**Product:** a plier-style hand riveter for blind rivets

**Who needs it**
- Home users, garages and fitters who join sheet metal a few rivets at a time and buy in hardware shops.

**What it must do**
- Set 2.4, 3.2, 4.0 and 4.8 mm aluminium rivets with steel mandrels. The mandrels (IFI-114) measure 1.45, 1.93, 2.41 and 2.90 mm and stand out at least 25 mm. The hardest breaks at up to 4,670 N.
- Give at least 6 mm of pull per squeeze.
- Let the spent mandrel fall out by itself.
- Change rivet size with nothing that isn't carried on the tool.
- Stay shut in the toolbox.
- Let the user clear and clean the gripping parts with a screwdriver at most.

**Targets**
- Squeeze for the hardest rivet: at most 400 N at the handle ends; two hands allowed.
- Wanted for one-hand use: at most 100 mm across the middle of the open handles.
- No damage from a 400 N squeeze, at the handle ends, on fully closed handles.
- Reach: rivets 25 mm from an adjoining wall.
- Length: at most 290 mm, closed.
- Mass: at most 550 g.
- Life: 20,000 of the hardest rivets.

**Environment**
- Dust, aluminium chips, oily hands, occasional damp.

**Business**
- 100,000 a year.
- Factory cost at most €6, for a shop price near €25.

**Maker**
- A general hand-tool firm. In house or close by: die casting, machining, forging, plastic and metal moulding, presswork, cold forming, welding, grinding, heat treatment and surface finishing. Springs, wire parts and standard fasteners can be bought.

# The design

**Force against hand span**

The hardest rivet sets the scale: 4,670 N of pull for 400 N at the handle ends, so at least 12 to 1 before friction. The jaws will lose some travel before they bite, so 6 mm of useful pull needs nearly 7 mm of stroke.

The 100 mm span conflicts with this. Two grips with finger room between them measure about 70 mm when shut, which leaves 30 mm of hand travel. Over 6.7 mm of stroke that is 4.5 to 1 on average, or about 1,040 N. A toggle linkage could save its leverage for the end, but the mandrel may break anywhere in the stroke, and the extra links cost money. I can't have both, and a tool that won't break the rivet is useless, so force wins.

That favours the cheapest mechanism, a single lever. I put its pivot between nose and hand, so that squeezing the rear handle forwards draws the short arm backwards. The arm's length is the main choice. A 22 mm arm, with the longest lever that fits into 290 mm (about 245 mm), takes 4,670 × 22 / 245 = 419 N before friction, and the handles still open to well over 100 mm. A 10 mm arm needs 47 degrees of swing for an 8 mm stroke. I take 14 mm and 225 mm, 16 to 1. The lever swings 33 degrees, from 20.5 on one side of the arm's upright position to 12.5 on the other: 14 × (sin 20.5° + sin 12.5°) = 7.9 mm.

**Frame and lever**

The pivot carries pull plus hand force, 4,670 + 290 = 4,960 N. Die-cast aluminium cheeks, kept to about 70 MPa around a 7.3 mm pin, would each be 4.9 mm thick. Steel sheet does it in 2 mm at 170 MPa, and at 100,000 a year a progressive die makes it for little. So the cost aim and the load agree on a pressed channel in S355, 27 mm wide at the head and 19 mm at the grip.

The sheet's thickness is settled by the web around the nose. I estimate 330 MPa there against a yield of 355. A 7% margin on an estimate, beside a weld, proves nothing yet: the web must be calculated in detail before release, and thickened or given a wider weld root if it falls short. Plate bending goes with the square of thickness, so 1.8 mm would see about 407 MPa and yield.

The lever is a second channel, 1.8 mm thick, between the cheeks with 0.4 mm a side for paint and play. A 400 N squeeze bends its handle with 400 × 128 = 51,200 N mm where the section is weakest, about 147 mm³: 350 MPa. Structural sheet has no margin there, so the lever is C45, pressed soft and then hardened. Two lands coined on its front edges bed in the frame's inside corners and end the squeeze. About 2,900 N on two lands, each about 9 mm long and 1.8 mm wide, is under 100 MPa.

**A nose that takes the push**

The rivet pushes the nose back against the frame, so the joint is in compression. I weld the tube on over its whole wall: 4,670 N on 107 mm² is 43 MPa. It is cold extruded from C10C, which welds well. Its axis lies 22.5 mm below the top of the tool, for the reach.

Inside slides the jaw case, 14 mm across, hung on a 9.8 mm cross pin of 42CrMo4 through the lever's eyes. The pin swings in a window in each cheek and sinks up to 0.9 mm on its arc, so the case rocks. The nose therefore guides the case closely only at the front, in 14.5 mm, and opens to 15.6 mm behind. Turning the case from bar would waste about half the steel, so it is cold extruded too, in 16MnCr5, then cross drilled and case hardened.

**Getting the mandrel in and out**

Two identical jaws sit in the case's cone, 15 degrees a side. A sprung pusher holds them forward with about 18 N when closed. As the handles open, the tail of the nosepiece stops the jaws while the case moves on, and they spread. Tail, jaws and pusher meet on 15 degree bevels, so both ends of the jaws spread alike.

One tail length for all sizes would open the jaws far too wide for a 1.45 mm mandrel and waste stroke. So each nosepiece has its own, from 6.4 to 9.2 mm, which opens the jaws just to its own bore. The bores are 1.8, 2.2, 2.7 and 3.2 mm, 0.27 to 0.35 mm over the mandrels. The jaws then bite within 0.7 mm and 7.2 mm of pull is left.

The jaws are metal injection moulded with their teeth and not ground, for cost. Behind them the way out is 3.6 mm wide, through the pusher and a funnelled hole in the cross pin. The jaw spring's end lies in a recess in that pin, which keeps the pin in and its hole in line. Half a turn with a screwdriver lifts the spring out of the recess; the pin slides out and the case follows for cleaning. The pusher is turned from free-cutting bar.

A torsion spring between lever and frame spreads the handles until the case meets the nose's floor, so the jaws rest open.

**Keeping it all on the tool**

The nosepieces are headed from 23MnB4 with rolled M7 x 0.75 threads, hardened and nickel plated. One works; three screw into the frame's web. Two millimetres of sheet hold under three turns, so I draw 2 mm collars behind the holes, which gives four.

A blanked wrench sticks in a pocket of the fixed grip, and a wire latch turns in a lug on the same grip. Both grips are moulded TPE, pushed warm over barbed handle ends, so they need no glue or screws. The only stock piece is the pivot pin's E-clip, DIN 6799 size 6.

**Order of assembly**

Weld the nose to the frame; paint frame and lever. Push on the fixed grip. Rivet the opening spring and its pin into the lever and push on its grip. Fit the lever, pivot pin and clip. Load jaws, pusher and spring into the case, slide it in from behind, hold the spring down with a rod, push in the cross pin and turn it until the spring drops into its recess. Squeeze the handles and screw in the nosepieces. Add latch and wrench, and set a test rivet.

**Check against the brief**

- Four rivet sizes, 25 mm mandrels: met. Even with the longest tail the last tooth lies within 25 mm of the nosepiece's face.
- Pull per squeeze: met, 7.2 mm at least.
- Squeeze: met by calculation. 290 N, plus about 27 N of pin friction and 8 N of spring, is 325 N at the handle ends. With the hand centred on the grip it is about 410 N.
- Span: missed. 155 mm open, 68 mm shut. Rivets of every size are started with two hands. Before release the buyer must say whether that will do, since 100 mm would take about 1,040 N.
- 400 N on closed handles: met by calculation, 350 MPa in the hardened lever and about 240 MPa in the fixed handle.
- Reach: met, 22.5 mm.
- Length: met, just under 260 mm with the lever's end.
- Mass: missed. I estimate 630 g. The web needs its 2 mm, and both steel handles run to the ends of their grips. To lose 80 g before release, both handles must be shortened and openings blanked in frame and lever where the stress is low. The model still has the longer handles and lacks these openings. Shorter handles raise the 325 N squeeze, so that sum and the one for closed handles must then be redone.
- Life: to be tested. The lever's eye is one place to watch: I estimate 710 MPa against a yield near 900, good for about 100,000 rivets. The web at the nose weld is the other, and its fatigue life is still to be worked out. The pivot holes have no bushes and will wear; if they don't last 20,000 rivets, bushes must be added.
- Spent mandrel: to be tested. Hardening may distort the unground jaws by 0.1 mm, out of 0.27 mm of clearance.
- Size change and cleaning: met; nosepieces and wrench are on board, and the cross pin needs only a screwdriver, whose blade also holds the spring down for refitting.
- Staying shut: to be tested. The latch's bar hooks behind a nub only about 3 mm high, pressed there by the opening spring.
- Damp and dust: to be tested. Frame, nose and lever are painted, nosepieces, latch and wrench nickel plated; most inner parts are only blackened, and the jaws bare and oiled. Chips in the jaws and oily hands on the TPE belong in the same test.
- Cost: not costed, so the €6 is still open; every piece must be priced at 100,000 a year before release. Served by pressed frame and lever, cold-formed nose and case, unground jaws, unbushed pivots and push-on grips.

design.py (build123d, millimetres) builds the pieces and their assembly, and ends with product, the parts list, where each made piece names the folder of its shop programs. Its other words: bodies: what moves as one, the first standing still; joins: how the copies of a body hold; joints: a tree, each at 0 in the pose drawn; after: joints that move first; holds_by: the pair that keeps a setting, or hand, or load; stops: copies that meet at the end of a range; loops: pins that close a linkage; followers: pushed along until they touch; springs: their two ends; order: each copy with the way it comes from, and how far; show: about six seconds of the product at work; stands: false if it is held, hung or bolted down; comes_out: pulls right out; along: threaded on before the wire is fixed; yearly: how many are made in a year; spec: the ratings, loads, sizes and flows of such a product; turn: leaves its place by turning.

FILE: design.py
"""Plier-style hand riveter for blind rivets of 2.4 to 4.8 mm. x runs along the pivot, y back from the body's web, z up."""
from math import acos, atan2, cos, degrees, hypot, radians, sin, sqrt, tan

from build123d import *


# Body
LENGTH, SHEET, CORNER = 255, 2, 4
BODY_W, HANDLE_W, BODY_TAPER = 27, 19, (108, 146)
CHEEK_D, HANDLE_D, LIP = 41, 14, 5
GRIP_END_WALL = HANDLE_END = 2.5  # each grip is pushed home on its handle's end
# The cheek's edge (y, z, radius); it starts just under the lip
CHEEK = [(LIP, LENGTH - SHEET - 0.2), (22, 250.5, 60), (CHEEK_D, 245, 9), (CHEEK_D, 179, 10), (24, 160, 35), (19, 141, 100), (HANDLE_D, 108, 100), (HANDLE_D, HANDLE_END, 2)]
NOSE_Z, ARM, PIVOT_Y = 232.5, 14, 26
PIVOT_Z = NOSE_Z - ARM
WINDOW_W, WINDOW_ARC = 12, 40
SPARE_TOP, SPARE_PITCH = 195, 26.5
THREAD_D, THREAD_PITCH = 7, 0.75  # the nosepieces' M7 x 0.75
COLLAR_D, COLLAR_H = THREAD_D + SHEET, 2  # drawn collars give the spares four turns of thread
SPARE_Z = [SPARE_TOP - k * SPARE_PITCH for k in range(3)]

# Pins
PIVOT_D, CROSS_D, PIN_PLAY = 7.5, 10, 0.2
PIVOT_HEAD_D, PIVOT_HEAD_H, PIVOT_L, CROSS_L, CROSS_CHAMFER = 13, 3, 30, 32, 0.6
CLIP_GROOVE, CLIP_D, CLIP_T = 6, 12, 0.7  # DIN 6799 size 6
CLIP_X = BODY_W / 2 + 0.45
CLIP_SEAT = (-BODY_W / 2 - CLIP_X - CLIP_T - 0.05, -BODY_W / 2 - CLIP_X)
SEAT_D, SEAT_OFF = 8.8, 3.2  # the jaw spring's recess
STEM_HOLE, FUNNEL_D, FUNNEL = 3.6, 6.8, 60  # the stem's way out; its funnel is wider than the spring's bore
SLOT_W, SLOT_DEPTH = 1.2, 2  # for a screwdriver, in the cross pin's far end
RIVET_D, RIVET_HEAD_D, RIVET_AT = 5, 6.6, (2, -28)  # spring pin

# Lever, about its pivot; it leans by LEAN with the cross pin over the pivot, is squeezed to SHUT and springs back to OPEN
LEAN, SHUT, OPEN = 19, -12.5, 20.5  # shut, the latch passes the nub and the grip stays out of the latch's neck
LATCHED = -10.8  # where the latch holds
LEVER_PLACE = Pos(0, PIVOT_Y, PIVOT_Z) * Rot(LEAN, 0, 0)
LEVER_W, LEVER_HANDLE_W, LEVER_TAPER = BODY_W - 2 * SHEET - 0.8, 18.5, (-116, -55)
LEVER_SHEET, LEVER_BACK, LEVER_CORNER, LEVER_D, THROAT_Z = 1.8, 13, 5, 13.5, -81
LEVER_GRIP_END = -225
LEVER_END = LEVER_GRIP_END + GRIP_END_WALL
KNEE_Z, BOW_Z, BOW_R, BOW_OUT, BOW_IN = -126, -170, 220, 6, 6  # the handle bows out from the knee, then in again
EYE_AT = (ARM * sin(radians(LEAN)), ARM * cos(radians(LEAN)))
HEAD_Y, HEAD_TOP, HEAD_R = (-10, 9), 24, 9  # the metal round the eye
NECK, WAIST = (-14, -12), (-13, -50)  # the hollows over and under the belly
NOTCH_W, NOTCH_Z = 16, -3  # room for the jaw case
LAND_Z, LAND_PAINT = (-25, -37), 0.1  # the closing stop: two lands, coined to the body's inside corners less the paint, bed in them
LAND_SLOPE = radians(LEAN + SHUT)

# Nose tube
NOSE_D, NOSE_L, NOSE_TIP_D, NOSE_TIP_L = 19.5, 45, 12, 5
NOSE_FLOOR, NOSE_BORE, GUIDE_D, GUIDE_L = 6, 15.6, 14.5, 11
UPSET = 0.8  # the blend that the weld leaves round the root
RIDGE_H, RIDGE_W = 1, 0.4  # the ring projection before welding

# Jaw case, jaws, pusher and jaw spring
CASE_D, CASE_BORE, CASE_L, CASE_MOUTH, MOUTH_L, CONE = 14, 10.4, 71, 6.6, 1, 15
CONE_END = MOUTH_L + (CASE_BORE - CASE_MOUTH) / 2 / tan(radians(CONE))
CASE_Y = NOSE_FLOOR - NOSE_L + ARM * sin(radians(OPEN)) + 0.05
JAW_L, JAW_TIP_D, JAW_D, JAW_GAP, FRONT_BEVEL, REAR_BEVEL = 12, 5.4, 8, 0.4, 15, 15  # like bevels spread both ends evenly, so the jaws stay flat in the cone
JAW_BITE, GROOVE_R, TEETH, TOOTH_PITCH, TOOTH_H = 1, 1.5, 11, 0.8, 0.3
JAW_Y = CASE_Y + MOUTH_L - (CASE_MOUTH - JAW_TIP_D) / 2 / tan(radians(CONE))
PUSHER_D, PUSHER_L, PUSHER_BORE, PUSHER_TAIL_D, PUSHER_TAIL_L, TAIL_CHAMFER = 10, 15, STEM_HOLE, 5.8, 12, 0.4
PUSHER_Y = JAW_Y + JAW_L - (JAW_D - PUSHER_BORE) / 2 * tan(radians(REAR_BEVEL))
SPRING_D, SPRING_WIRE, SPRING_COILS, SPRING_FREE = 8.5, 1, 11, 40
SPRING_Y = PUSHER_Y + PUSHER_L
SPRING_L = PIVOT_Y - SEAT_OFF - SPRING_Y

# Opening spring: it overcomes the jaw spring and spreads the handles to their stop, so the jaws rest open
COIL_R, COIL_WIRE, COIL_PITCH, COIL_TURNS, COIL_PRELOAD = 8.5, 2.2, 2.3, 6, 80
COIL_HANG, COIL_SIDE = COIL_R - (COIL_WIRE + RIVET_D) / 2, radians(55)  # its legs pull the coil forward and down against its pin
BODY_LEG_Z, LEVER_LEG_Z, LEG_LIFT = 140, -66, 0.8  # the lever's leg lies in its inside corner

# Nosepieces. Rivet size: bore for its IFI-114 mandrel (1.45, 1.93, 2.41, 2.90), and face
NOSEPIECES = {2.4: (1.8, 8), 3.2: (2.2, 9.4), 4.0: (2.7, 9.4), 4.8: (3.2, 9.4)}
SPANNER, HEX_L = 10, 6
HEX_AF = SPANNER - 0.15
THREAD_END, RELIEF_D, RELIEF_L, TAIL_D = 5.5, 6.1, 0.8, JAW_TIP_D
# With the handles open, each tail lifts the jaws just as wide as its own bore, so they bite early on every size
JAW_LIFT = {size: (bore - JAW_BITE) / 2 for size, (bore, _) in NOSEPIECES.items()}
TAIL_L = {size: JAW_Y + NOSE_L - ARM * sin(radians(OPEN)) + lift * (1 / tan(radians(CONE)) + tan(radians(FRONT_BEVEL))) for size, lift in JAW_LIFT.items()}

# Grips
SQUEEZE, DRAFT, GRIP_EDGE, MOUTH_EDGE = 0.3, 1.5, 2, 0.8
BARB_H, BARB_L, BARBS = 1, 4, (4, 9, 14)  # saw teeth, from each handle's end
GRIP_W, GRIP_BACK, GRIP_TOP = 22, 15.5, (106, 101.5)
TROUGH, CREST, SCALLOPS = -1.5, -3.5, (9, 29, 49, 69, 87)
GUARD_Y = -10
WRENCH_GRIP, LATCH_GRIP = 0.1, 0.25
POCKET_W, POCKET_BACK, POCKET_TOP = 17, 24, 53.5
LUG_W, LUG_R, LUG_AT = 8, 3.5, (27.5, 8.5)
LEVER_GRIP_W, LEVER_GRIP_WALL, LEVER_GRIP_TOP = 22, 1.8, (-131, -126)
NUB_W, NUB_H, NUB_Z = 18, 3, -222
SEAM_W, SEAM_H = 1.2, 0.15  # the mould's seam down the lever grip's front
HAND_STOP_H, HAND_STOP_L, HAND_STOP_Z = 6, 16, -136  # at the grip's mouth, ahead of the palm

# Latch and wrench
LATCH_WIRE, LATCH_L, LATCH_DROOP, LATCH_DOWN, LATCH_UP = 1.8, 45, -2, -113, 98
LATCH_BEND = 2 * LATCH_WIRE  # the tightest that spring wire bears
LATCH_NARROW, LATCH_WIDE, LATCH_JOG = 13, 24.5, (11.5, 17.5)
WRENCH_T, WRENCH_RING_D, WRENCH_W, WRENCH_NECK = 2, 20, 12.5, (10.5, 16.5)
WRENCH_Y, WRENCH_Z, WRENCH_L = 19.5, 89, 58


def outline(corners):
    """A face through corners (u, v), or (u, v, radius) where they are rounded."""
    with BuildSketch() as face:
        with BuildLine():
            Polyline([c[:2] for c in corners], close=True)
        make_face()
        for u, v, radius in (c for c in corners if len(c) == 3):
            fillet(face.vertices().sort_by_distance((u, v))[0], radius)
    return face.sketch


def mirrored(side):
    """The corners of one side, then those of the other."""
    return side + [(-c[0], *c[1:]) for c in reversed(side)]


def turned(profile):
    """A solid about z from corners (radius, z)."""
    with BuildPart() as solid:
        with BuildSketch(Plane.XZ):
            add(outline(profile))
        revolve(axis=Axis.Z)
    return solid.part


def on_lever(y, z):
    """Where a point of the lever lies in the product."""
    return (LEVER_PLACE * Pos(0, y, z)).position


def barb_gaps(edge, end):
    """The gaps between a handle's barbs, which the tight grip sinks into; edge(z, h) is the point h beyond the wall's edge."""
    return [outline([(*edge(end + z, -BARB_H), 0.5), edge(end + z + 2 * BARB_L, BARB_H), edge(end + z, BARB_H)]) for z in BARBS]


def body_form(inset):
    """The outside of the body's channel, or with inset = SHEET its inside."""
    head, handle = BODY_W / 2 - inset, HANDLE_W / 2 - inset
    with BuildPart() as form:
        with BuildSketch(Plane.XZ.offset(-inset)):
            add(outline(mirrored([(handle, -10), (handle, BODY_TAPER[0], 40 + inset), (head, BODY_TAPER[1], 80 - inset), (head, LENGTH - inset, CORNER + 0.2 - inset)])))
        extrude(amount=CHEEK_D + 5, dir=(0, 1, 0))
        fillet(form.faces().sort_by(Axis.Y)[0].edges().sort_by(Axis.Z)[1:], CORNER - inset)
    return form.part


def window():
    """The cheek's window, in y and z: the cross pin swings in it."""
    with BuildSketch() as slot:
        SlotArc(Edge.make_circle(ARM, start_angle=90 - WINDOW_ARC / 2, end_angle=90 + WINDOW_ARC / 2), WINDOW_W)
    return slot.sketch.moved(Pos(PIVOT_Y, PIVOT_Z))


def make_body():
    with BuildPart() as body:
        add(body_form(0))
        add(body_form(SHEET), mode=Mode.SUBTRACT)
        with BuildSketch(Plane.YZ):
            add(outline([(-1, HANDLE_END), (-1, LENGTH + 1), (LIP, LENGTH + 1), *CHEEK]))
            add(barb_gaps(lambda z, h: (HANDLE_D + h, z), HANDLE_END), mode=Mode.SUBTRACT)
            add(window(), mode=Mode.SUBTRACT)
            with Locations((PIVOT_Y, PIVOT_Z)):
                Circle(PIVOT_D / 2, mode=Mode.SUBTRACT)
        extrude(amount=BODY_W, both=True, mode=Mode.INTERSECT)
        with BuildSketch(Plane.XZ):
            with Locations([(0, z) for z in SPARE_Z]):
                Circle(COLLAR_D / 2)
        extrude(amount=-SHEET - COLLAR_H)
        with BuildSketch(Plane.XZ):
            with Locations((0, NOSE_Z)):
                Circle(NOSE_BORE / 2)
            with Locations([(0, z) for z in SPARE_Z]):
                Circle(THREAD_D / 2)
        extrude(amount=-SHEET - COLLAR_H, mode=Mode.SUBTRACT)
    return body.part


def bow(z, inset=0):
    """The point at z on the two straights of the lever handle's back, or inset in front of them."""
    return LEVER_BACK - inset + (KNEE_Z - max(z, BOW_Z)) * tan(radians(BOW_OUT)) - max(BOW_Z - z, 0) * tan(radians(BOW_IN)), z


def bow_corners(inset, end):
    return [(*bow(KNEE_Z, inset), 40 + inset), (*bow(BOW_Z, inset), BOW_R - inset), bow(end, inset)]


def lever_form(inset):
    """The outside of the lever's channel, or with inset = LEVER_SHEET its inside."""
    head, handle = LEVER_W / 2 - inset, LEVER_HANDLE_W / 2 - inset
    top, end, front = 30, LEVER_END - 10, -30
    with BuildPart() as form:
        with BuildSketch(Plane.YZ):
            add(outline([(front, end), (front, top), (LEVER_BACK - inset, top), *bow_corners(inset, end)]))
        extrude(amount=LEVER_W, both=True)
        with BuildSketch(Plane.XZ):
            add(outline(mirrored([(handle, end), (handle, LEVER_TAPER[0], 100 + inset), (head, LEVER_TAPER[1], 100 - inset), (head, top)])))
        extrude(amount=40, both=True, mode=Mode.INTERSECT)
        fillet([e for e in form.edges() if e.bounding_box().min.Y > 0 and abs(e.center().X) > 1], LEVER_CORNER - inset)
    return form.part


def land(z):
    """The point at z on the lever's lands, which lie along the body's web when the handles are shut."""
    return (SHEET + LAND_PAINT - PIVOT_Y) / cos(LAND_SLOPE) + z * tan(LAND_SLOPE), z


def lever_side():
    """The outline of the lever's walls, in y and z: head, belly, throat and handle."""
    behind, end_slope = bow(LEVER_END)[0] + LEVER_D, LEVER_D * tan(radians(BOW_IN))  # the end is square to the bow
    head, belly = [(y, HEAD_TOP, HEAD_R) for y in reversed(HEAD_Y)], [(*land(z), 3) for z in LAND_Z]
    with BuildSketch() as side:
        add(outline([(behind, LEVER_END - end_slope), (behind, 6), *head, (*NECK, 20), *belly, (*WAIST, 20), (LEVER_BACK - LEVER_D, THROAT_Z, 80), *bow_corners(LEVER_D, LEVER_END + end_slope)]))
        add(barb_gaps(lambda z, h: bow(z, LEVER_D + h), LEVER_END), mode=Mode.SUBTRACT)
    return side.sketch


def make_lever():
    with BuildPart() as lever:
        add(lever_form(0))
        add(lever_form(LEVER_SHEET), mode=Mode.SUBTRACT)
        with BuildSketch(Plane.YZ):
            add(lever_side())
            for at, d in (((0, 0), PIVOT_D), (EYE_AT, CROSS_D)):
                with Locations(at):
                    Circle(d / 2, mode=Mode.SUBTRACT)
        extrude(amount=LEVER_W, both=True, mode=Mode.INTERSECT)
        with BuildSketch(Plane.XZ):
            with Locations((0, NOTCH_Z + 20)):
                SlotOverall(40, NOTCH_W, rotation=90)
        extrude(amount=-LEVER_BACK, mode=Mode.SUBTRACT)
        with BuildSketch(Plane((0, *land(LAND_Z[0])), x_dir=(1, 0, 0), z_dir=(0, sin(LAND_SLOPE), cos(LAND_SLOPE)))):
            RectangleRounded(BODY_W - 2 * SHEET, 2 * CHEEK_D, CORNER - SHEET, align=(Align.CENTER, Align.MIN))
        extrude(amount=LENGTH, both=True, mode=Mode.INTERSECT)
        with Locations([Plane((way * LEVER_W / 2, *RIVET_AT), z_dir=(way, 0, 0)) for way in (1, -1)]):
            CounterSinkHole(RIVET_D / 2, RIVET_HEAD_D / 2, LEVER_SHEET + 1, 90)
    return lever.part


def nose_profile(root):
    """From the tip round the outside, over the root and along the bore; z = 0 is the body's web."""
    floor = NOSE_FLOOR - NOSE_L
    return [(0, -NOSE_L), (NOSE_TIP_D / 2, -NOSE_L, 1), (NOSE_D / 2, NOSE_TIP_L - NOSE_L, 4), *root,
            (NOSE_BORE / 2, floor + GUIDE_L + 2), (GUIDE_D / 2, floor + GUIDE_L), (GUIDE_D / 2, floor, 0.3), (0, floor)]


def make_nose_tube():
    """As welded: the whole wall is fused to the web."""
    with BuildPart() as tube:
        add(turned(nose_profile([(NOSE_D / 2, -UPSET - 0.2, 1.5), (NOSE_D / 2 + UPSET, -0.2), (NOSE_D / 2 + UPSET, 0), (NOSE_BORE / 2, 0)])))
        Hole(THREAD_D / 2)
    return tube.part


def make_jaw_case():
    with BuildPart() as case:
        add(turned([(CASE_MOUTH / 2, 0), (CASE_D / 2, 0, 0.6), (CASE_D / 2, CASE_L, 0.4), (CASE_BORE / 2, CASE_L), (CASE_BORE / 2, CONE_END), (CASE_MOUTH / 2, MOUTH_L)]))
        with Locations(Location((0, 0, PIVOT_Y - CASE_Y), (0, 90, 0))):
            Hole(CROSS_D / 2)
    return case.part


def jaw_wedge():
    """The room between the jaw's split face and its two bevels."""
    ends = lambda x: ((x, (JAW_TIP_D / 2 - x) * tan(radians(FRONT_BEVEL))), (x, JAW_L - (JAW_D / 2 - x) * tan(radians(REAR_BEVEL))))
    with BuildPart() as wedge:
        with BuildSketch(Plane.XZ):
            add(outline([*ends(JAW_GAP / 2), *reversed(ends(20))]))
        extrude(amount=20, both=True)
    return wedge.part


def jaw_cone():
    """The cone that the case closes on, and the round behind it."""
    cone_l = (JAW_D - JAW_TIP_D) / 2 / tan(radians(CONE))
    return turned([(0, 0), (JAW_TIP_D / 2, 0), (JAW_D / 2, cone_l), (JAW_D / 2, JAW_L), (0, JAW_L)])


def jaw_groove():
    """The toothed groove: the teeth lean back, against the mandrel's pull."""
    root, first = GROOVE_R + TOOTH_H, 0.7
    teeth = [p for k in range(TEETH) for p in ((root, first + k * TOOTH_PITCH), (GROOVE_R, first + (k + 0.75) * TOOTH_PITCH))]
    return turned([(0, 0), (root + TOOTH_H, 0), *teeth, (root, first + TEETH * TOOTH_PITCH), (root, JAW_L), (0, JAW_L)]).moved(Pos(JAW_BITE / 2 - GROOVE_R, 0, 0))


def make_jaw():
    with BuildPart() as jaw:
        add(jaw_cone())
        add(jaw_wedge(), mode=Mode.INTERSECT)
        add(jaw_groove(), mode=Mode.SUBTRACT)
    return jaw.part


def make_pusher():
    """Its tail centres the spring, and guides a spent stem until the point is in the cross pin's funnel."""
    bevel, end = (PUSHER_D - PUSHER_BORE) / 2 * tan(radians(REAR_BEVEL)), PUSHER_L + PUSHER_TAIL_L
    return turned([(PUSHER_BORE / 2, 0), (PUSHER_D / 2, bevel), (PUSHER_D / 2, PUSHER_L), (PUSHER_TAIL_D / 2, PUSHER_L),
                   (PUSHER_TAIL_D / 2, end - TAIL_CHAMFER), (PUSHER_TAIL_D / 2 - TAIL_CHAMFER, end), (PUSHER_BORE / 2, end)])


def make_jaw_spring():
    return turned([(SPRING_D / 2 - SPRING_WIRE, 0), (SPRING_D / 2, 0), (SPRING_D / 2, SPRING_L), (SPRING_D / 2 - SPRING_WIRE, SPRING_L)])


def make_cross_pin():
    """The jaw spring's end lies in the recess, which keeps the pin in and turns its hole back into line.
    Half a turn with a screwdriver lifts the spring onto the pin's round: the pin slides out, and the case and jaws come out for cleaning."""
    with BuildPart() as pin:
        Cylinder((CROSS_D - PIN_PLAY) / 2, CROSS_L, rotation=(0, 90, 0))
        chamfer(pin.edges().filter_by(GeomType.CIRCLE), CROSS_CHAMFER)
        with Locations((0, 0, CROSS_D / 2)):
            CounterBoreHole(STEM_HOLE / 2, SEAT_D / 2, CROSS_D / 2 - SEAT_OFF)
        with Locations((0, 0, SEAT_OFF)):
            CounterSinkHole(STEM_HOLE / 2, FUNNEL_D / 2, counter_sink_angle=FUNNEL)
        with Locations((-CROSS_L / 2, 0, 0)):
            Box(2 * SLOT_DEPTH, CROSS_D, SLOT_W, mode=Mode.SUBTRACT)
    return pin.part


def pivot_profile():
    """The pin before its groove; z = 0 under the head."""
    r, end = (PIVOT_D - PIN_PLAY) / 2, -PIVOT_L
    with BuildSketch() as half:
        with BuildLine():
            Polyline((0, PIVOT_HEAD_H), (0, end), (r - 0.4, end), (r, end + 0.4), (r, 0), (PIVOT_HEAD_D / 2, 0), (PIVOT_HEAD_D / 2, 0.7))
            TangentArc((0, PIVOT_HEAD_H), (PIVOT_HEAD_D / 2, 0.7), tangent=(1, 0))
        make_face()
        fillet(half.vertices().sort_by_distance((r, 0))[0], 0.2)
    return half.sketch


def make_pivot_pin():
    with BuildPart() as pin:
        with BuildSketch(Plane.XZ):
            add(pivot_profile())
            with Locations((CLIP_GROOVE / 2, CLIP_SEAT[0])):
                Rectangle(PIVOT_D, CLIP_SEAT[1] - CLIP_SEAT[0], align=Align.MIN, mode=Mode.SUBTRACT)
        revolve(axis=Axis.Z)
    return pin.part


def make_clip():
    with BuildPart() as clip:
        with BuildSketch():
            Circle(CLIP_D / 2)
            Circle(CLIP_GROOVE / 2, mode=Mode.SUBTRACT)
            Rectangle(CLIP_D, 0.82 * CLIP_GROOVE, align=(Align.MIN, Align.CENTER), mode=Mode.SUBTRACT)
        extrude(amount=CLIP_T)
    return clip.part


def spring_pin_head():
    """From the axis, over the countersunk head, to the shank."""
    r, half = RIVET_D / 2 - 0.05, LEVER_W / 2
    return [(0, half), (RIVET_HEAD_D / 2, half), (r, half + r - RIVET_HEAD_D / 2)]


def make_spring_pin():
    """As riveted: flush in both walls of the lever."""
    return turned(spring_pin_head() + [(r, -z) for r, z in reversed(spring_pin_head())])


def spring_leg(tip, side):
    """A leg from the coil to its tip: its length, and the angle round the coil, from +y, at which it leaves."""
    reach = tip - COIL_AT
    return sqrt(reach.length ** 2 - COIL_R ** 2), degrees(atan2(reach.Z, reach.Y) + side * acos(COIL_R / reach.length))


COIL_AT = on_lever(RIVET_AT[0] - COIL_HANG * sin(COIL_SIDE), RIVET_AT[1] - COIL_HANG * cos(COIL_SIDE))
BODY_TIP, LEVER_TIP = Vector(0, SHEET + COIL_WIRE / 2, BODY_LEG_Z), on_lever(LEVER_BACK - LEVER_SHEET - COIL_WIRE / 2 - LEG_LIFT, LEVER_LEG_Z)
(LEVER_LEG, COIL_START), (BODY_LEG, COIL_END) = spring_leg(LEVER_TIP, 1), spring_leg(BODY_TIP, -1)
COIL_WRAP = 360 * COIL_TURNS + (COIL_END - COIL_START) % 360
COIL_L = COIL_PITCH * COIL_WRAP / 360


def make_opening_spring():
    """The coil lies about z; the lever's leg comes in along +y."""
    with BuildPart() as spring:
        with BuildLine():
            coil = Helix(COIL_PITCH, COIL_L, COIL_R)
        with BuildSketch(Plane.XZ):
            with Locations((COIL_R, 0)):
                Circle(COIL_WIRE / 2)
        sweep(path=coil, is_frenet=True)
        for end, length in zip(spring.faces().filter_by(GeomType.PLANE).sort_by(Axis.Z), (LEVER_LEG, BODY_LEG)):
            extrude(end, amount=length)
    return spring.part


def nosepiece_head(size):
    """From the middle of the face, over the taper, to the rim of the hexagon's corners."""
    face = NOSEPIECES[size][1]
    taper = 1.2 * (HEX_AF - face) - HEX_L
    return [(0, -HEX_L), (face / 2, -HEX_L), (HEX_AF / 2 - 0.1, taper), (HEX_AF / 2 + 0.9, taper + 0.8), (HEX_AF / 2 + 0.9, 0)]

def nosepiece_tail(size):
    """From the thread's end to the bevel that meets the jaws."""
    end = TAIL_L[size]
    return [(TAIL_D / 2, NOSE_FLOOR), (TAIL_D / 2, end), (0, end + TAIL_D / 2 * tan(radians(FRONT_BEVEL)))]

def make_nosepiece(size):
    """z = 0 under the hexagon."""
    with BuildPart() as nosepiece:
        add(turned([*nosepiece_head(size), (RELIEF_D / 2, 0), (RELIEF_D / 2, RELIEF_L), (THREAD_D / 2, RELIEF_L), (THREAD_D / 2, THREAD_END), *nosepiece_tail(size)]))
        with BuildSketch():
            RegularPolygon(HEX_AF / 2, 6, major_radius=False)
        extrude(amount=20, both=True, mode=Mode.INTERSECT)
        Hole(NOSEPIECES[size][0] / 2)
    return nosepiece.part


def drafted(side, width, edge):
    """A side outline in y and z, drawn out to both sides of the parting, with round edges."""
    with BuildPart() as solid:
        with BuildSketch(Plane.YZ):
            add(side)
        extrude(amount=width / 2, taper=DRAFT)
        fillet(solid.faces().sort_by(Axis.X)[-1].edges(), edge)
        mirror(about=Plane.YZ)
    return solid.part


def stop(width, length, height):
    """The blunt pyramid that stops a finger or the hand; its foot flares into the grip."""
    with BuildPart() as bump:
        for z, w, l, radius in ((0, width, length, 3.5), (0.25 * height, 0.75 * width, 0.7 * length, 3.2), (height, 5, 5, 2.4)):
            with BuildSketch(Plane.XY.offset(z)):
                RectangleRounded(w, l, radius)
        loft()
        fillet(bump.faces().sort_by(Axis.Z)[-1].edges(), 2)
    return bump.part


def fixed_grip_side():
    """A bead at the end, three finger scallops, the guard's land and the swell at the mouth."""
    top, swell = GRIP_TOP[0] + 5, SCALLOPS[-1] + 12
    with BuildSketch() as side:
        with BuildLine():
            Polyline((CREST, swell), (CREST, top), (GRIP_BACK, top), (GRIP_BACK, 0), (TROUGH + 2, 0))
            TangentArc((TROUGH + 2, 0), (TROUGH, SCALLOPS[0]), tangent=(-1, 0))
            for low, high in zip(SCALLOPS[:3], SCALLOPS[1:]):
                ThreePointArc((TROUGH, low), (CREST, (low + high) / 2), (TROUGH, high))
            Line((TROUGH, SCALLOPS[3]), (TROUGH, SCALLOPS[4]))
            TangentArc((CREST, swell), (TROUGH, SCALLOPS[4]), tangent=(0, -1))
        make_face()
        fillet([v for v in side.vertices() if abs(v.X - TROUGH) < 0.01], 2)
        fillet(side.vertices().sort_by_distance((GRIP_BACK, 0))[0], 3)
    return side.sketch


def fixed_grip_outside():
    mouth = Plane((0, CREST, GRIP_TOP[0]), z_dir=(0, GRIP_TOP[0] - GRIP_TOP[1], GRIP_BACK - CREST))
    pocket = [(GRIP_BACK - 4, 0.2), (POCKET_BACK, 0.2, 2.5), (POCKET_BACK, POCKET_TOP - 4, 2.5), (WRENCH_Y, POCKET_TOP, 2.5), (GRIP_BACK - 4, POCKET_TOP)]
    lug = [(POCKET_BACK - 2, LUG_AT[1] - LUG_R - 2), (LUG_AT[0] + LUG_R, LUG_AT[1] - LUG_R, 3), (LUG_AT[0] + LUG_R, LUG_AT[1] + LUG_R, 3), (POCKET_BACK - 2, LUG_AT[1] + LUG_R + 2)]
    with BuildPart() as grip:
        add(drafted(fixed_grip_side(), GRIP_W, GRIP_EDGE))
        split(bisect_by=mouth, keep=Keep.BOTTOM)
        fillet(grip.faces().filter_by(mouth)[0].edges(), MOUTH_EDGE)
        add(drafted(outline(pocket), POCKET_W, 1.5))
        add(drafted(outline(lug), LUG_W, 0.6))
        with Locations(Location((0, TROUGH + 0.3, (SCALLOPS[3] + SCALLOPS[4]) / 2), (90, 0, 0))):
            add(stop(GRIP_W - GRIP_EDGE - 0.5, SCALLOPS[4] - SCALLOPS[3] + 3, TROUGH - GUARD_Y))
    return grip.part


def handle_section(width, depth, corner):
    """The room in a grip, a little tighter than the channel: v runs from the web's outside to the walls' edges."""
    return outline(mirrored([(width / 2 - SQUEEZE, SQUEEZE, corner), (width / 2 - SQUEEZE, depth - SQUEEZE)]))


def fixed_grip_core():
    """The room for the handle, and the wrench's pocket."""
    with BuildPart() as core:
        with BuildSketch(Plane.XY.offset(GRIP_END_WALL)):
            add(handle_section(HANDLE_W, HANDLE_D, CORNER))
        extrude(amount=GRIP_TOP[0] + 20, dir=(0, 0, 1))
        with Locations((0, WRENCH_Y + WRENCH_T / 2, WRENCH_Z - WRENCH_L)):
            Box(WRENCH_W + 0.3, WRENCH_T - WRENCH_GRIP, GRIP_TOP[0], align=(Align.CENTER, Align.CENTER, Align.MIN))
        with Locations((0, GRIP_BACK + WRENCH_GRIP / 2, GRIP_END_WALL)):  # cored out in front of the wrench
            Box(WRENCH_W - 4, WRENCH_Y + WRENCH_T - GRIP_BACK - WRENCH_GRIP, GRIP_TOP[0] + 20, align=(Align.CENTER, Align.MIN, Align.MIN))
    return core.part


def latch_hole():
    """A little tight on the wire, so that the latch stays where it is put."""
    return Solid.make_cylinder((LATCH_WIRE - LATCH_GRIP) / 2, GRIP_W, Plane((-GRIP_W / 2, *LUG_AT), z_dir=(1, 0, 0)))


def make_fixed_grip():
    with BuildPart() as grip:
        add(fixed_grip_outside())
        add(fixed_grip_core(), mode=Mode.SUBTRACT)
        add(latch_hole(), mode=Mode.SUBTRACT)
    return grip.part


def bowed(section, low, high):
    """A section, with v from the lever's back forward, swept along the handle's bow."""
    with BuildPart() as solid:
        with BuildLine(Plane.YZ) as path:
            FilletPolyline(bow(low), bow(BOW_Z), bow(high), radius=BOW_R)
        with BuildSketch(Plane(path.line @ 0, x_dir=(1, 0, 0), z_dir=-(path.line % 0))):
            add(section)
        sweep(path=path.line)
    return solid.part


def lever_grip_outside():
    half, back, front = LEVER_GRIP_W / 2, -LEVER_GRIP_WALL, LEVER_D + LEVER_GRIP_WALL
    lean = half * tan(radians(DRAFT))
    section = outline([(0, back - lean, 20), (half, back, LEVER_CORNER), (half, front, GRIP_EDGE + 0.5), (0, front + lean, 20), (-half, front, GRIP_EDGE + 0.5), (-half, back, LEVER_CORNER)])
    mouth = Plane((0, back, LEVER_GRIP_TOP[0]), z_dir=(0, LEVER_GRIP_TOP[0] - LEVER_GRIP_TOP[1], front - back))
    seam = [(SEAM_W, front + lean - SEAM_H), (0, front + lean + SEAM_H), (-SEAM_W, front + lean - SEAM_H)]
    y = bow(NUB_Z, -LEVER_GRIP_WALL)[0]
    nub = [(y - 7, NUB_Z + 7), (y - 1, NUB_Z + 7), (y + NUB_H + 1, NUB_Z + 0.5, 3), (y + NUB_H - 1, NUB_Z - 5, 3), (y - 7, NUB_Z - 2)]
    with BuildPart() as grip:
        add(bowed(section, LEVER_GRIP_END, LEVER_GRIP_TOP[1] + 5))
        fillet(grip.faces().filter_by(GeomType.PLANE).sort_by(Axis.Z)[0].edges(), GRIP_EDGE + 0.3)
        split(bisect_by=mouth, keep=Keep.BOTTOM)
        fillet(grip.faces().filter_by(mouth)[0].edges(), MOUTH_EDGE)
        add(bowed(outline(seam), LEVER_END, LEVER_GRIP_TOP[0]))
        add(drafted(outline(nub), NUB_W, 2.5))
        with Locations(Location((0, *bow(HAND_STOP_Z, 1 - LEVER_GRIP_WALL)), (BOW_OUT - 90, 0, 0))):
            add(stop(14, HAND_STOP_L, HAND_STOP_H + 1))
    return grip.part


def lever_grip_core():
    return bowed(handle_section(LEVER_HANDLE_W, LEVER_D, LEVER_CORNER), LEVER_GRIP_END + GRIP_END_WALL, LEVER_GRIP_TOP[1] + 5)


def make_lever_grip():
    with BuildPart() as grip:
        add(lever_grip_outside())
        add(lever_grip_core(), mode=Mode.SUBTRACT)
    return grip.part


LATCH_PATH = mirrored([(0.3, 0), (LATCH_NARROW / 2, 0), (LATCH_NARROW / 2, LATCH_JOG[0]), (LATCH_WIDE / 2, LATCH_JOG[1]), (LATCH_WIDE / 2, LATCH_L)])


def make_latch():
    with BuildPart() as latch:
        with BuildLine() as path:
            FilletPolyline(LATCH_PATH, radius=LATCH_BEND)
        with BuildSketch(Plane.YZ.offset(LATCH_PATH[0][0])):
            Circle(LATCH_WIRE / 2)
        sweep(path=path.line)
    return latch.part


def wrench_outline():
    neck, drop = WRENCH_NECK[0] / 2, WRENCH_NECK[1]
    leave = atan2(-drop, neck) + acos(WRENCH_RING_D / 2 / hypot(neck, drop))
    flank = (WRENCH_RING_D / 2 * cos(leave), WRENCH_RING_D / 2 * sin(leave))
    with BuildSketch() as shape:
        Circle(WRENCH_RING_D / 2)
        add(outline(mirrored([(WRENCH_W / 2, -WRENCH_L, 4), (WRENCH_W / 2, -drop - 2, 1), (neck, -drop, 1), flank])))
    return shape.sketch


def wrench_hexagon():
    """For the nosepieces' 10 mm flats, with the play of ISO 691."""
    with BuildSketch() as hexagon:
        RegularPolygon(SPANNER / 2 + 0.1, 6, major_radius=False)
        fillet(hexagon.vertices(), 0.6)
    return hexagon.sketch


def make_wrench():
    with BuildPart() as wrench:
        with BuildSketch():
            add(wrench_outline())
            add(wrench_hexagon(), mode=Mode.SUBTRACT)
        extrude(amount=WRENCH_T)
    return wrench.part


def on_nose(y, z=NOSE_Z, turn=0):
    """Lays a round piece's z along the nose."""
    return Pos(0, y, z) * Rot(-90, 0, 0) * Rot(0, 0, turn)


if __name__ == "__main__":
    jaw = make_jaw()
    assembly = Compound(children=[
        make_body(),  # Body-1
        on_nose(0) * make_nose_tube(),  # Nose tube-1
        LEVER_PLACE * make_lever(),  # Lever-1
        Location((BODY_W / 2, PIVOT_Y, PIVOT_Z), (0, 90, 0)) * make_pivot_pin(),  # Pivot pin-1
        Location((-CLIP_X, PIVOT_Y, PIVOT_Z), (0, -90, 0)) * make_clip(),  # Clip-1
        Location((0, PIVOT_Y, NOSE_Z), (90, 0, 0)) * make_cross_pin(),  # Cross pin-1
        on_nose(CASE_Y) * make_jaw_case(),  # Jaw case-1
        *[on_nose(JAW_Y, turn=turn) * jaw for turn in (0, 180)],  # Jaw
        on_nose(PUSHER_Y) * make_pusher(),  # Pusher-1
        on_nose(SPRING_Y) * make_jaw_spring(),  # Jaw spring-1
        Location(on_lever(*RIVET_AT), (0, 90, 0)) * make_spring_pin(),  # Spring pin-1
        Pos(COIL_AT) * Plane.YZ.location * Location((0, 0, -COIL_L / 2), COIL_START) * make_opening_spring(),  # Opening spring-1
        on_nose(-NOSE_L, turn=30) * make_nosepiece(2.4),  # Nosepiece 24-1
        on_nose(0, SPARE_Z[2], 30) * make_nosepiece(3.2),  # Nosepiece 32-1
        on_nose(0, SPARE_Z[1], 30) * make_nosepiece(4.0),  # Nosepiece 40-1
        on_nose(0, SPARE_Z[0], 30) * make_nosepiece(4.8),  # Nosepiece 48-1
        make_fixed_grip(),  # Fixed grip-1
        LEVER_PLACE * make_lever_grip(),  # Lever grip-1
        Location((0, *LUG_AT), (LATCH_DROOP, 0, 0)) * make_latch(),  # Latch-1
        Location((0, WRENCH_Y + WRENCH_T, WRENCH_Z), (90, 0, 0)) * make_wrench(),  # Wrench-1
    ])


def made(folder, material, finish, **more):
    return {"folder": folder, "material": material, "finish": finish, **more}


def thread(male, start, end):
    return {"male": male, "d": THREAD_D, "pitch": THREAD_PITCH, "from": start, "to": end}


CASE_STEEL, ALLOY_STEEL = "case-hardening steel 16MnCr5", "alloy steel 42CrMo4"
PAINT, YELLOW = "#26262a paint", "#fbc93d plastic"  # the paint is a wrinkle finish
GRIP_STOCK = "TPE"
PULL = 4670  # newtons: breaks the steel mandrel of a 4.8 mm aluminium rivet
JAW_WAY = [(way * sin(radians(CONE)), cos(radians(CONE)), 0) for way in (1, -1)]
JAW_TRAVEL, PUSHER_TRAVEL = JAW_LIFT[4.8] / sin(radians(CONE)), JAW_LIFT[4.8] * (1 / tan(radians(CONE)) - tan(radians(REAR_BEVEL)))
X, Y, Z = (1, 0, 0), (0, 1, 0), (0, 0, 1)
SEATS = {"Nosepiece 24": ("Nose tube-1", (0, -NOSE_L, NOSE_Z)), **{f"Nosepiece {size}": ("Body-1", (0, 0, z)) for size, z in zip((48, 40, 32), SPARE_Z)}}

product = {
    "name": "Hand riveter",
    "yearly": 100000,
    "pieces": {
        "Body": made("body", "structural steel S355", PAINT, threads=[thread(False, (0, 0, z), (0, SHEET + COLLAR_H, z)) for z in SPARE_Z]),
        "Nose tube": made("nose_tube", "cold-heading steel C10C", PAINT, set=True, threads=[thread(False, (0, 0, -NOSE_L), (0, 0, NOSE_FLOOR - NOSE_L))]),
        "Lever": made("lever", "steel C45", PAINT),
        "Pivot pin": made("pivot_pin", CASE_STEEL, "blackened steel"),
        "Clip": {"bought": "DIN6799 6", "finish": "blackened steel"},
        "Cross pin": made("cross_pin", ALLOY_STEEL, "blackened steel"),
        "Jaw case": made("jaw_case", CASE_STEEL, "blackened steel"),
        "Jaw": made("jaw", CASE_STEEL, "steel"),
        "Pusher": made("pusher", "free-cutting steel 11SMnPb30", "blackened steel"),
        "Jaw spring": made("jaw_spring", "spring steel", "blackened steel"),
        "Spring pin": made("spring_pin", "cold-heading steel C10C", "zinc steel", set=True),
        "Opening spring": made("opening_spring", "spring steel", "blackened steel", flexible=True),
        **{f"Nosepiece {size * 10:.0f}": made(f"nosepiece_{size * 10:.0f}", "bolt steel 23MnB4", "nickel", threads=[thread(True, (0, 0, RELIEF_L), (0, 0, THREAD_END))]) for size in NOSEPIECES},
        "Fixed grip": made("fixed_grip", GRIP_STOCK, YELLOW),
        "Lever grip": made("lever_grip", GRIP_STOCK, YELLOW),
        "Latch": made("latch", "spring steel", "nickel", flexible=True),
        "Wrench": made("wrench", "steel C45", "nickel"),
    },
    "bodies": {
        "frame": ["Body-1"],
        "lever": ["Lever-1", "Lever grip-1", "Spring pin-1", "Opening spring-1"],  # the spring is loose on its pin, with one leg on the body
        "case": ["Jaw case-1", "Cross pin-1", "Jaw spring-1"],
        "jaw 1": ["Jaw-1"], "jaw 2": ["Jaw-2"], "pusher": ["Pusher-1"], "latch": ["Latch-1"], "wrench": ["Wrench-1"],
        **{name.lower(): [f"{name}-1"] for name in SEATS},
    },
    "joins": [
        ["Nose tube-1", "Body-1", "weld"],  # ring projection weld, centred by an insulated mandrel through the web's hole and the bore
        ["Spring pin-1", "Lever-1", "stake"],
        ["Clip-1", "Pivot pin-1", "snap"],
        ["Fixed grip-1", "Body-1", "press"],  # both grips are stretched over barbs
        ["Lever grip-1", "Lever-1", "press"],
    ],
    "joints": [
        {"name": "lever", "type": "hinge", "on": "frame", "moves": "lever", "at": (0, PIVOT_Y, PIVOT_Z), "axis": X, "range": [SHUT, OPEN], "after": {"latch": -90}},
        {"name": "case", "type": "hinge", "on": "lever", "moves": "case", "at": (0, PIVOT_Y, NOSE_Z), "axis": X, "range": [-OPEN - 1, -SHUT]},
        *[{"name": f"jaw {k + 1}", "type": "slide", "on": "case", "moves": f"jaw {k + 1}", "at": (0, JAW_Y, NOSE_Z), "axis": way, "range": [0, JAW_TRAVEL]} for k, way in enumerate(JAW_WAY)],
        {"name": "pusher", "type": "slide", "on": "case", "moves": "pusher", "at": (0, PUSHER_Y, NOSE_Z), "axis": Y, "range": [0, PUSHER_TRAVEL]},
        {"name": "latch", "type": "hinge", "on": "frame", "moves": "latch", "at": (0, *LUG_AT), "axis": X, "range": [LATCH_DOWN, LATCH_UP], "holds_by": ["Latch-1", "Fixed grip-1"]},
        {"name": "wrench", "type": "slide", "on": "frame", "moves": "wrench", "at": (0, WRENCH_Y, WRENCH_Z), "axis": Z, "range": [0, 45], "comes_out": True, "holds_by": ["Wrench-1", "Fixed grip-1"]},
        *[{"name": name.lower(), "type": "screw", "on": "frame", "moves": name.lower(), "at": at, "axis": (0, -1, 0), "pitch": THREAD_PITCH,
           "range": [0, 360 * NOSE_FLOOR / THREAD_PITCH], "comes_out": True} for name, (_, at) in SEATS.items()],
    ],
    "stops": [
        {"joint": "lever", "at": SHUT, "between": ["Lever-1", "Body-1"]},
        {"joint": "lever", "at": OPEN, "between": ["Jaw case-1", "Nose tube-1"]},
        {"joint": "latch", "at": LATCH_DOWN, "between": ["Latch-1", "Fixed grip-1"]},
        {"joint": "latch", "at": LATCH_UP, "between": ["Latch-1", "Wrench-1"]},
        {"joint": "wrench", "at": 0, "between": ["Wrench-1", "Fixed grip-1"]},
        *[{"joint": name.lower(), "at": 0, "between": [f"{name}-1", seat]} for name, (seat, _) in SEATS.items()],
    ],
    # The case's round nose slides in the nose tube's bore
    "loops": [{"between": ["frame", "case"], "type": "slot", "at": (0, CASE_Y + 2, NOSE_Z), "axis": X, "along": Y}],
    # Off the nosepiece the jaws close on the rivet's mandrel; with no rivet they rest in the cone
    "followers": [
        {"joint": "jaw 1", "between": ["Jaw-1", "Nosepiece 24-1"], "toward": -1},
        {"joint": "jaw 2", "between": ["Jaw-2", "Nosepiece 24-1"], "toward": -1},
        {"joint": "pusher", "between": ["Pusher-1", "Jaw-1"], "toward": -1},
    ],
    "springs": [
        {"copy": "Jaw spring-1", "from": ["pusher", (0, SPRING_Y, NOSE_Z)], "to": ["case", (0, SPRING_Y + SPRING_L, NOSE_Z)]},
        {"copy": "Opening spring-1", "from": ["lever", LEVER_TIP - (COIL_L / 2, 0, 0)], "to": ["frame", BODY_TIP + (COIL_L / 2, 0, 0)]},
    ],
    "order": [
        {"put": ["Body-1"]},
        {"put": ["Nose tube-1"], "from": (0, -1, 0), "travel": 10},
        {"put": ["Fixed grip-1"], "from": (0, 0, -1), "travel": 110},
        {"group": "lever", "steps": [
            {"put": ["Lever-1"]},
            {"put": ["Opening spring-1"], "from": (0, -1, 0), "travel": 50},
            {"put": ["Spring pin-1"], "from": X, "travel": 30},
            # The warm grip bends as it is pushed round the bow
            {"put": ["Lever grip-1"], "turn": {"at": on_lever(*bow(BOW_Z, 350)), "axis": X, "angle": -17}, "from": on_lever(0, -1) - on_lever(0, 0), "travel": 10},
        ]},
        {"put": ["@lever"], "from": Y, "travel": 60},
        {"put": ["Pivot pin-1"], "from": X, "travel": 35},
        {"put": ["Clip-1"], "from": (0, 0, -1), "travel": 12},
        {"group": "case", "steps": [
            {"put": ["Jaw case-1"]},
            {"put": ["Jaw-1", "Jaw-2"], "from": Y, "travel": 75},
            {"put": ["Pusher-1"], "from": Y, "travel": 65},
            {"put": ["Jaw spring-1"], "from": Y, "travel": 50},
        ]},
        {"put": ["@case"], "from": Y, "travel": 85},
        # A rod holds the jaw spring down until the pin's end is over it; the pin goes in round side first and is then turned by its slot
        {"put": ["Cross pin-1"], "from": X, "travel": 35},
        {"put": [f"Nosepiece {size * 10:.0f}-1" for size in NOSEPIECES], "from": (0, -1, 0), "travel": 14},  # screwed in, and tightened on their shoulders
        {"put": ["Latch-1"], "from": Y, "travel": 8},  # its ends are sprung apart and enter the lug from both sides
        {"put": ["Wrench-1"], "path": [(0, 0, 30), (30, 0, 0)]},
    ],
    "show": [
        {"move": {"latch": -90}, "seconds": 0.7},
        {"move": {"lever": OPEN}, "seconds": 0.9},
        {"move": {"lever": SHUT}, "seconds": 1.3},
        {"move": {"lever": OPEN}, "seconds": 1},
        {"move": {"lever": SHUT}, "seconds": 1.2},
        {"move": {"latch": 0}, "seconds": 0.7},
        {"move": {"lever": LATCHED}, "seconds": 0.4},
    ],
    "stands": False,
    "spec": {"size": [None, None, LENGTH], "grams": 630,
             "loads": [{"joint": "lever", "newtons": 400}, {"on": "Nosepiece 24-1", "newtons": PULL, "way": Y}, {"on": "Jaw case-1", "newtons": PULL, "way": (0, -1, 0)}]},
}
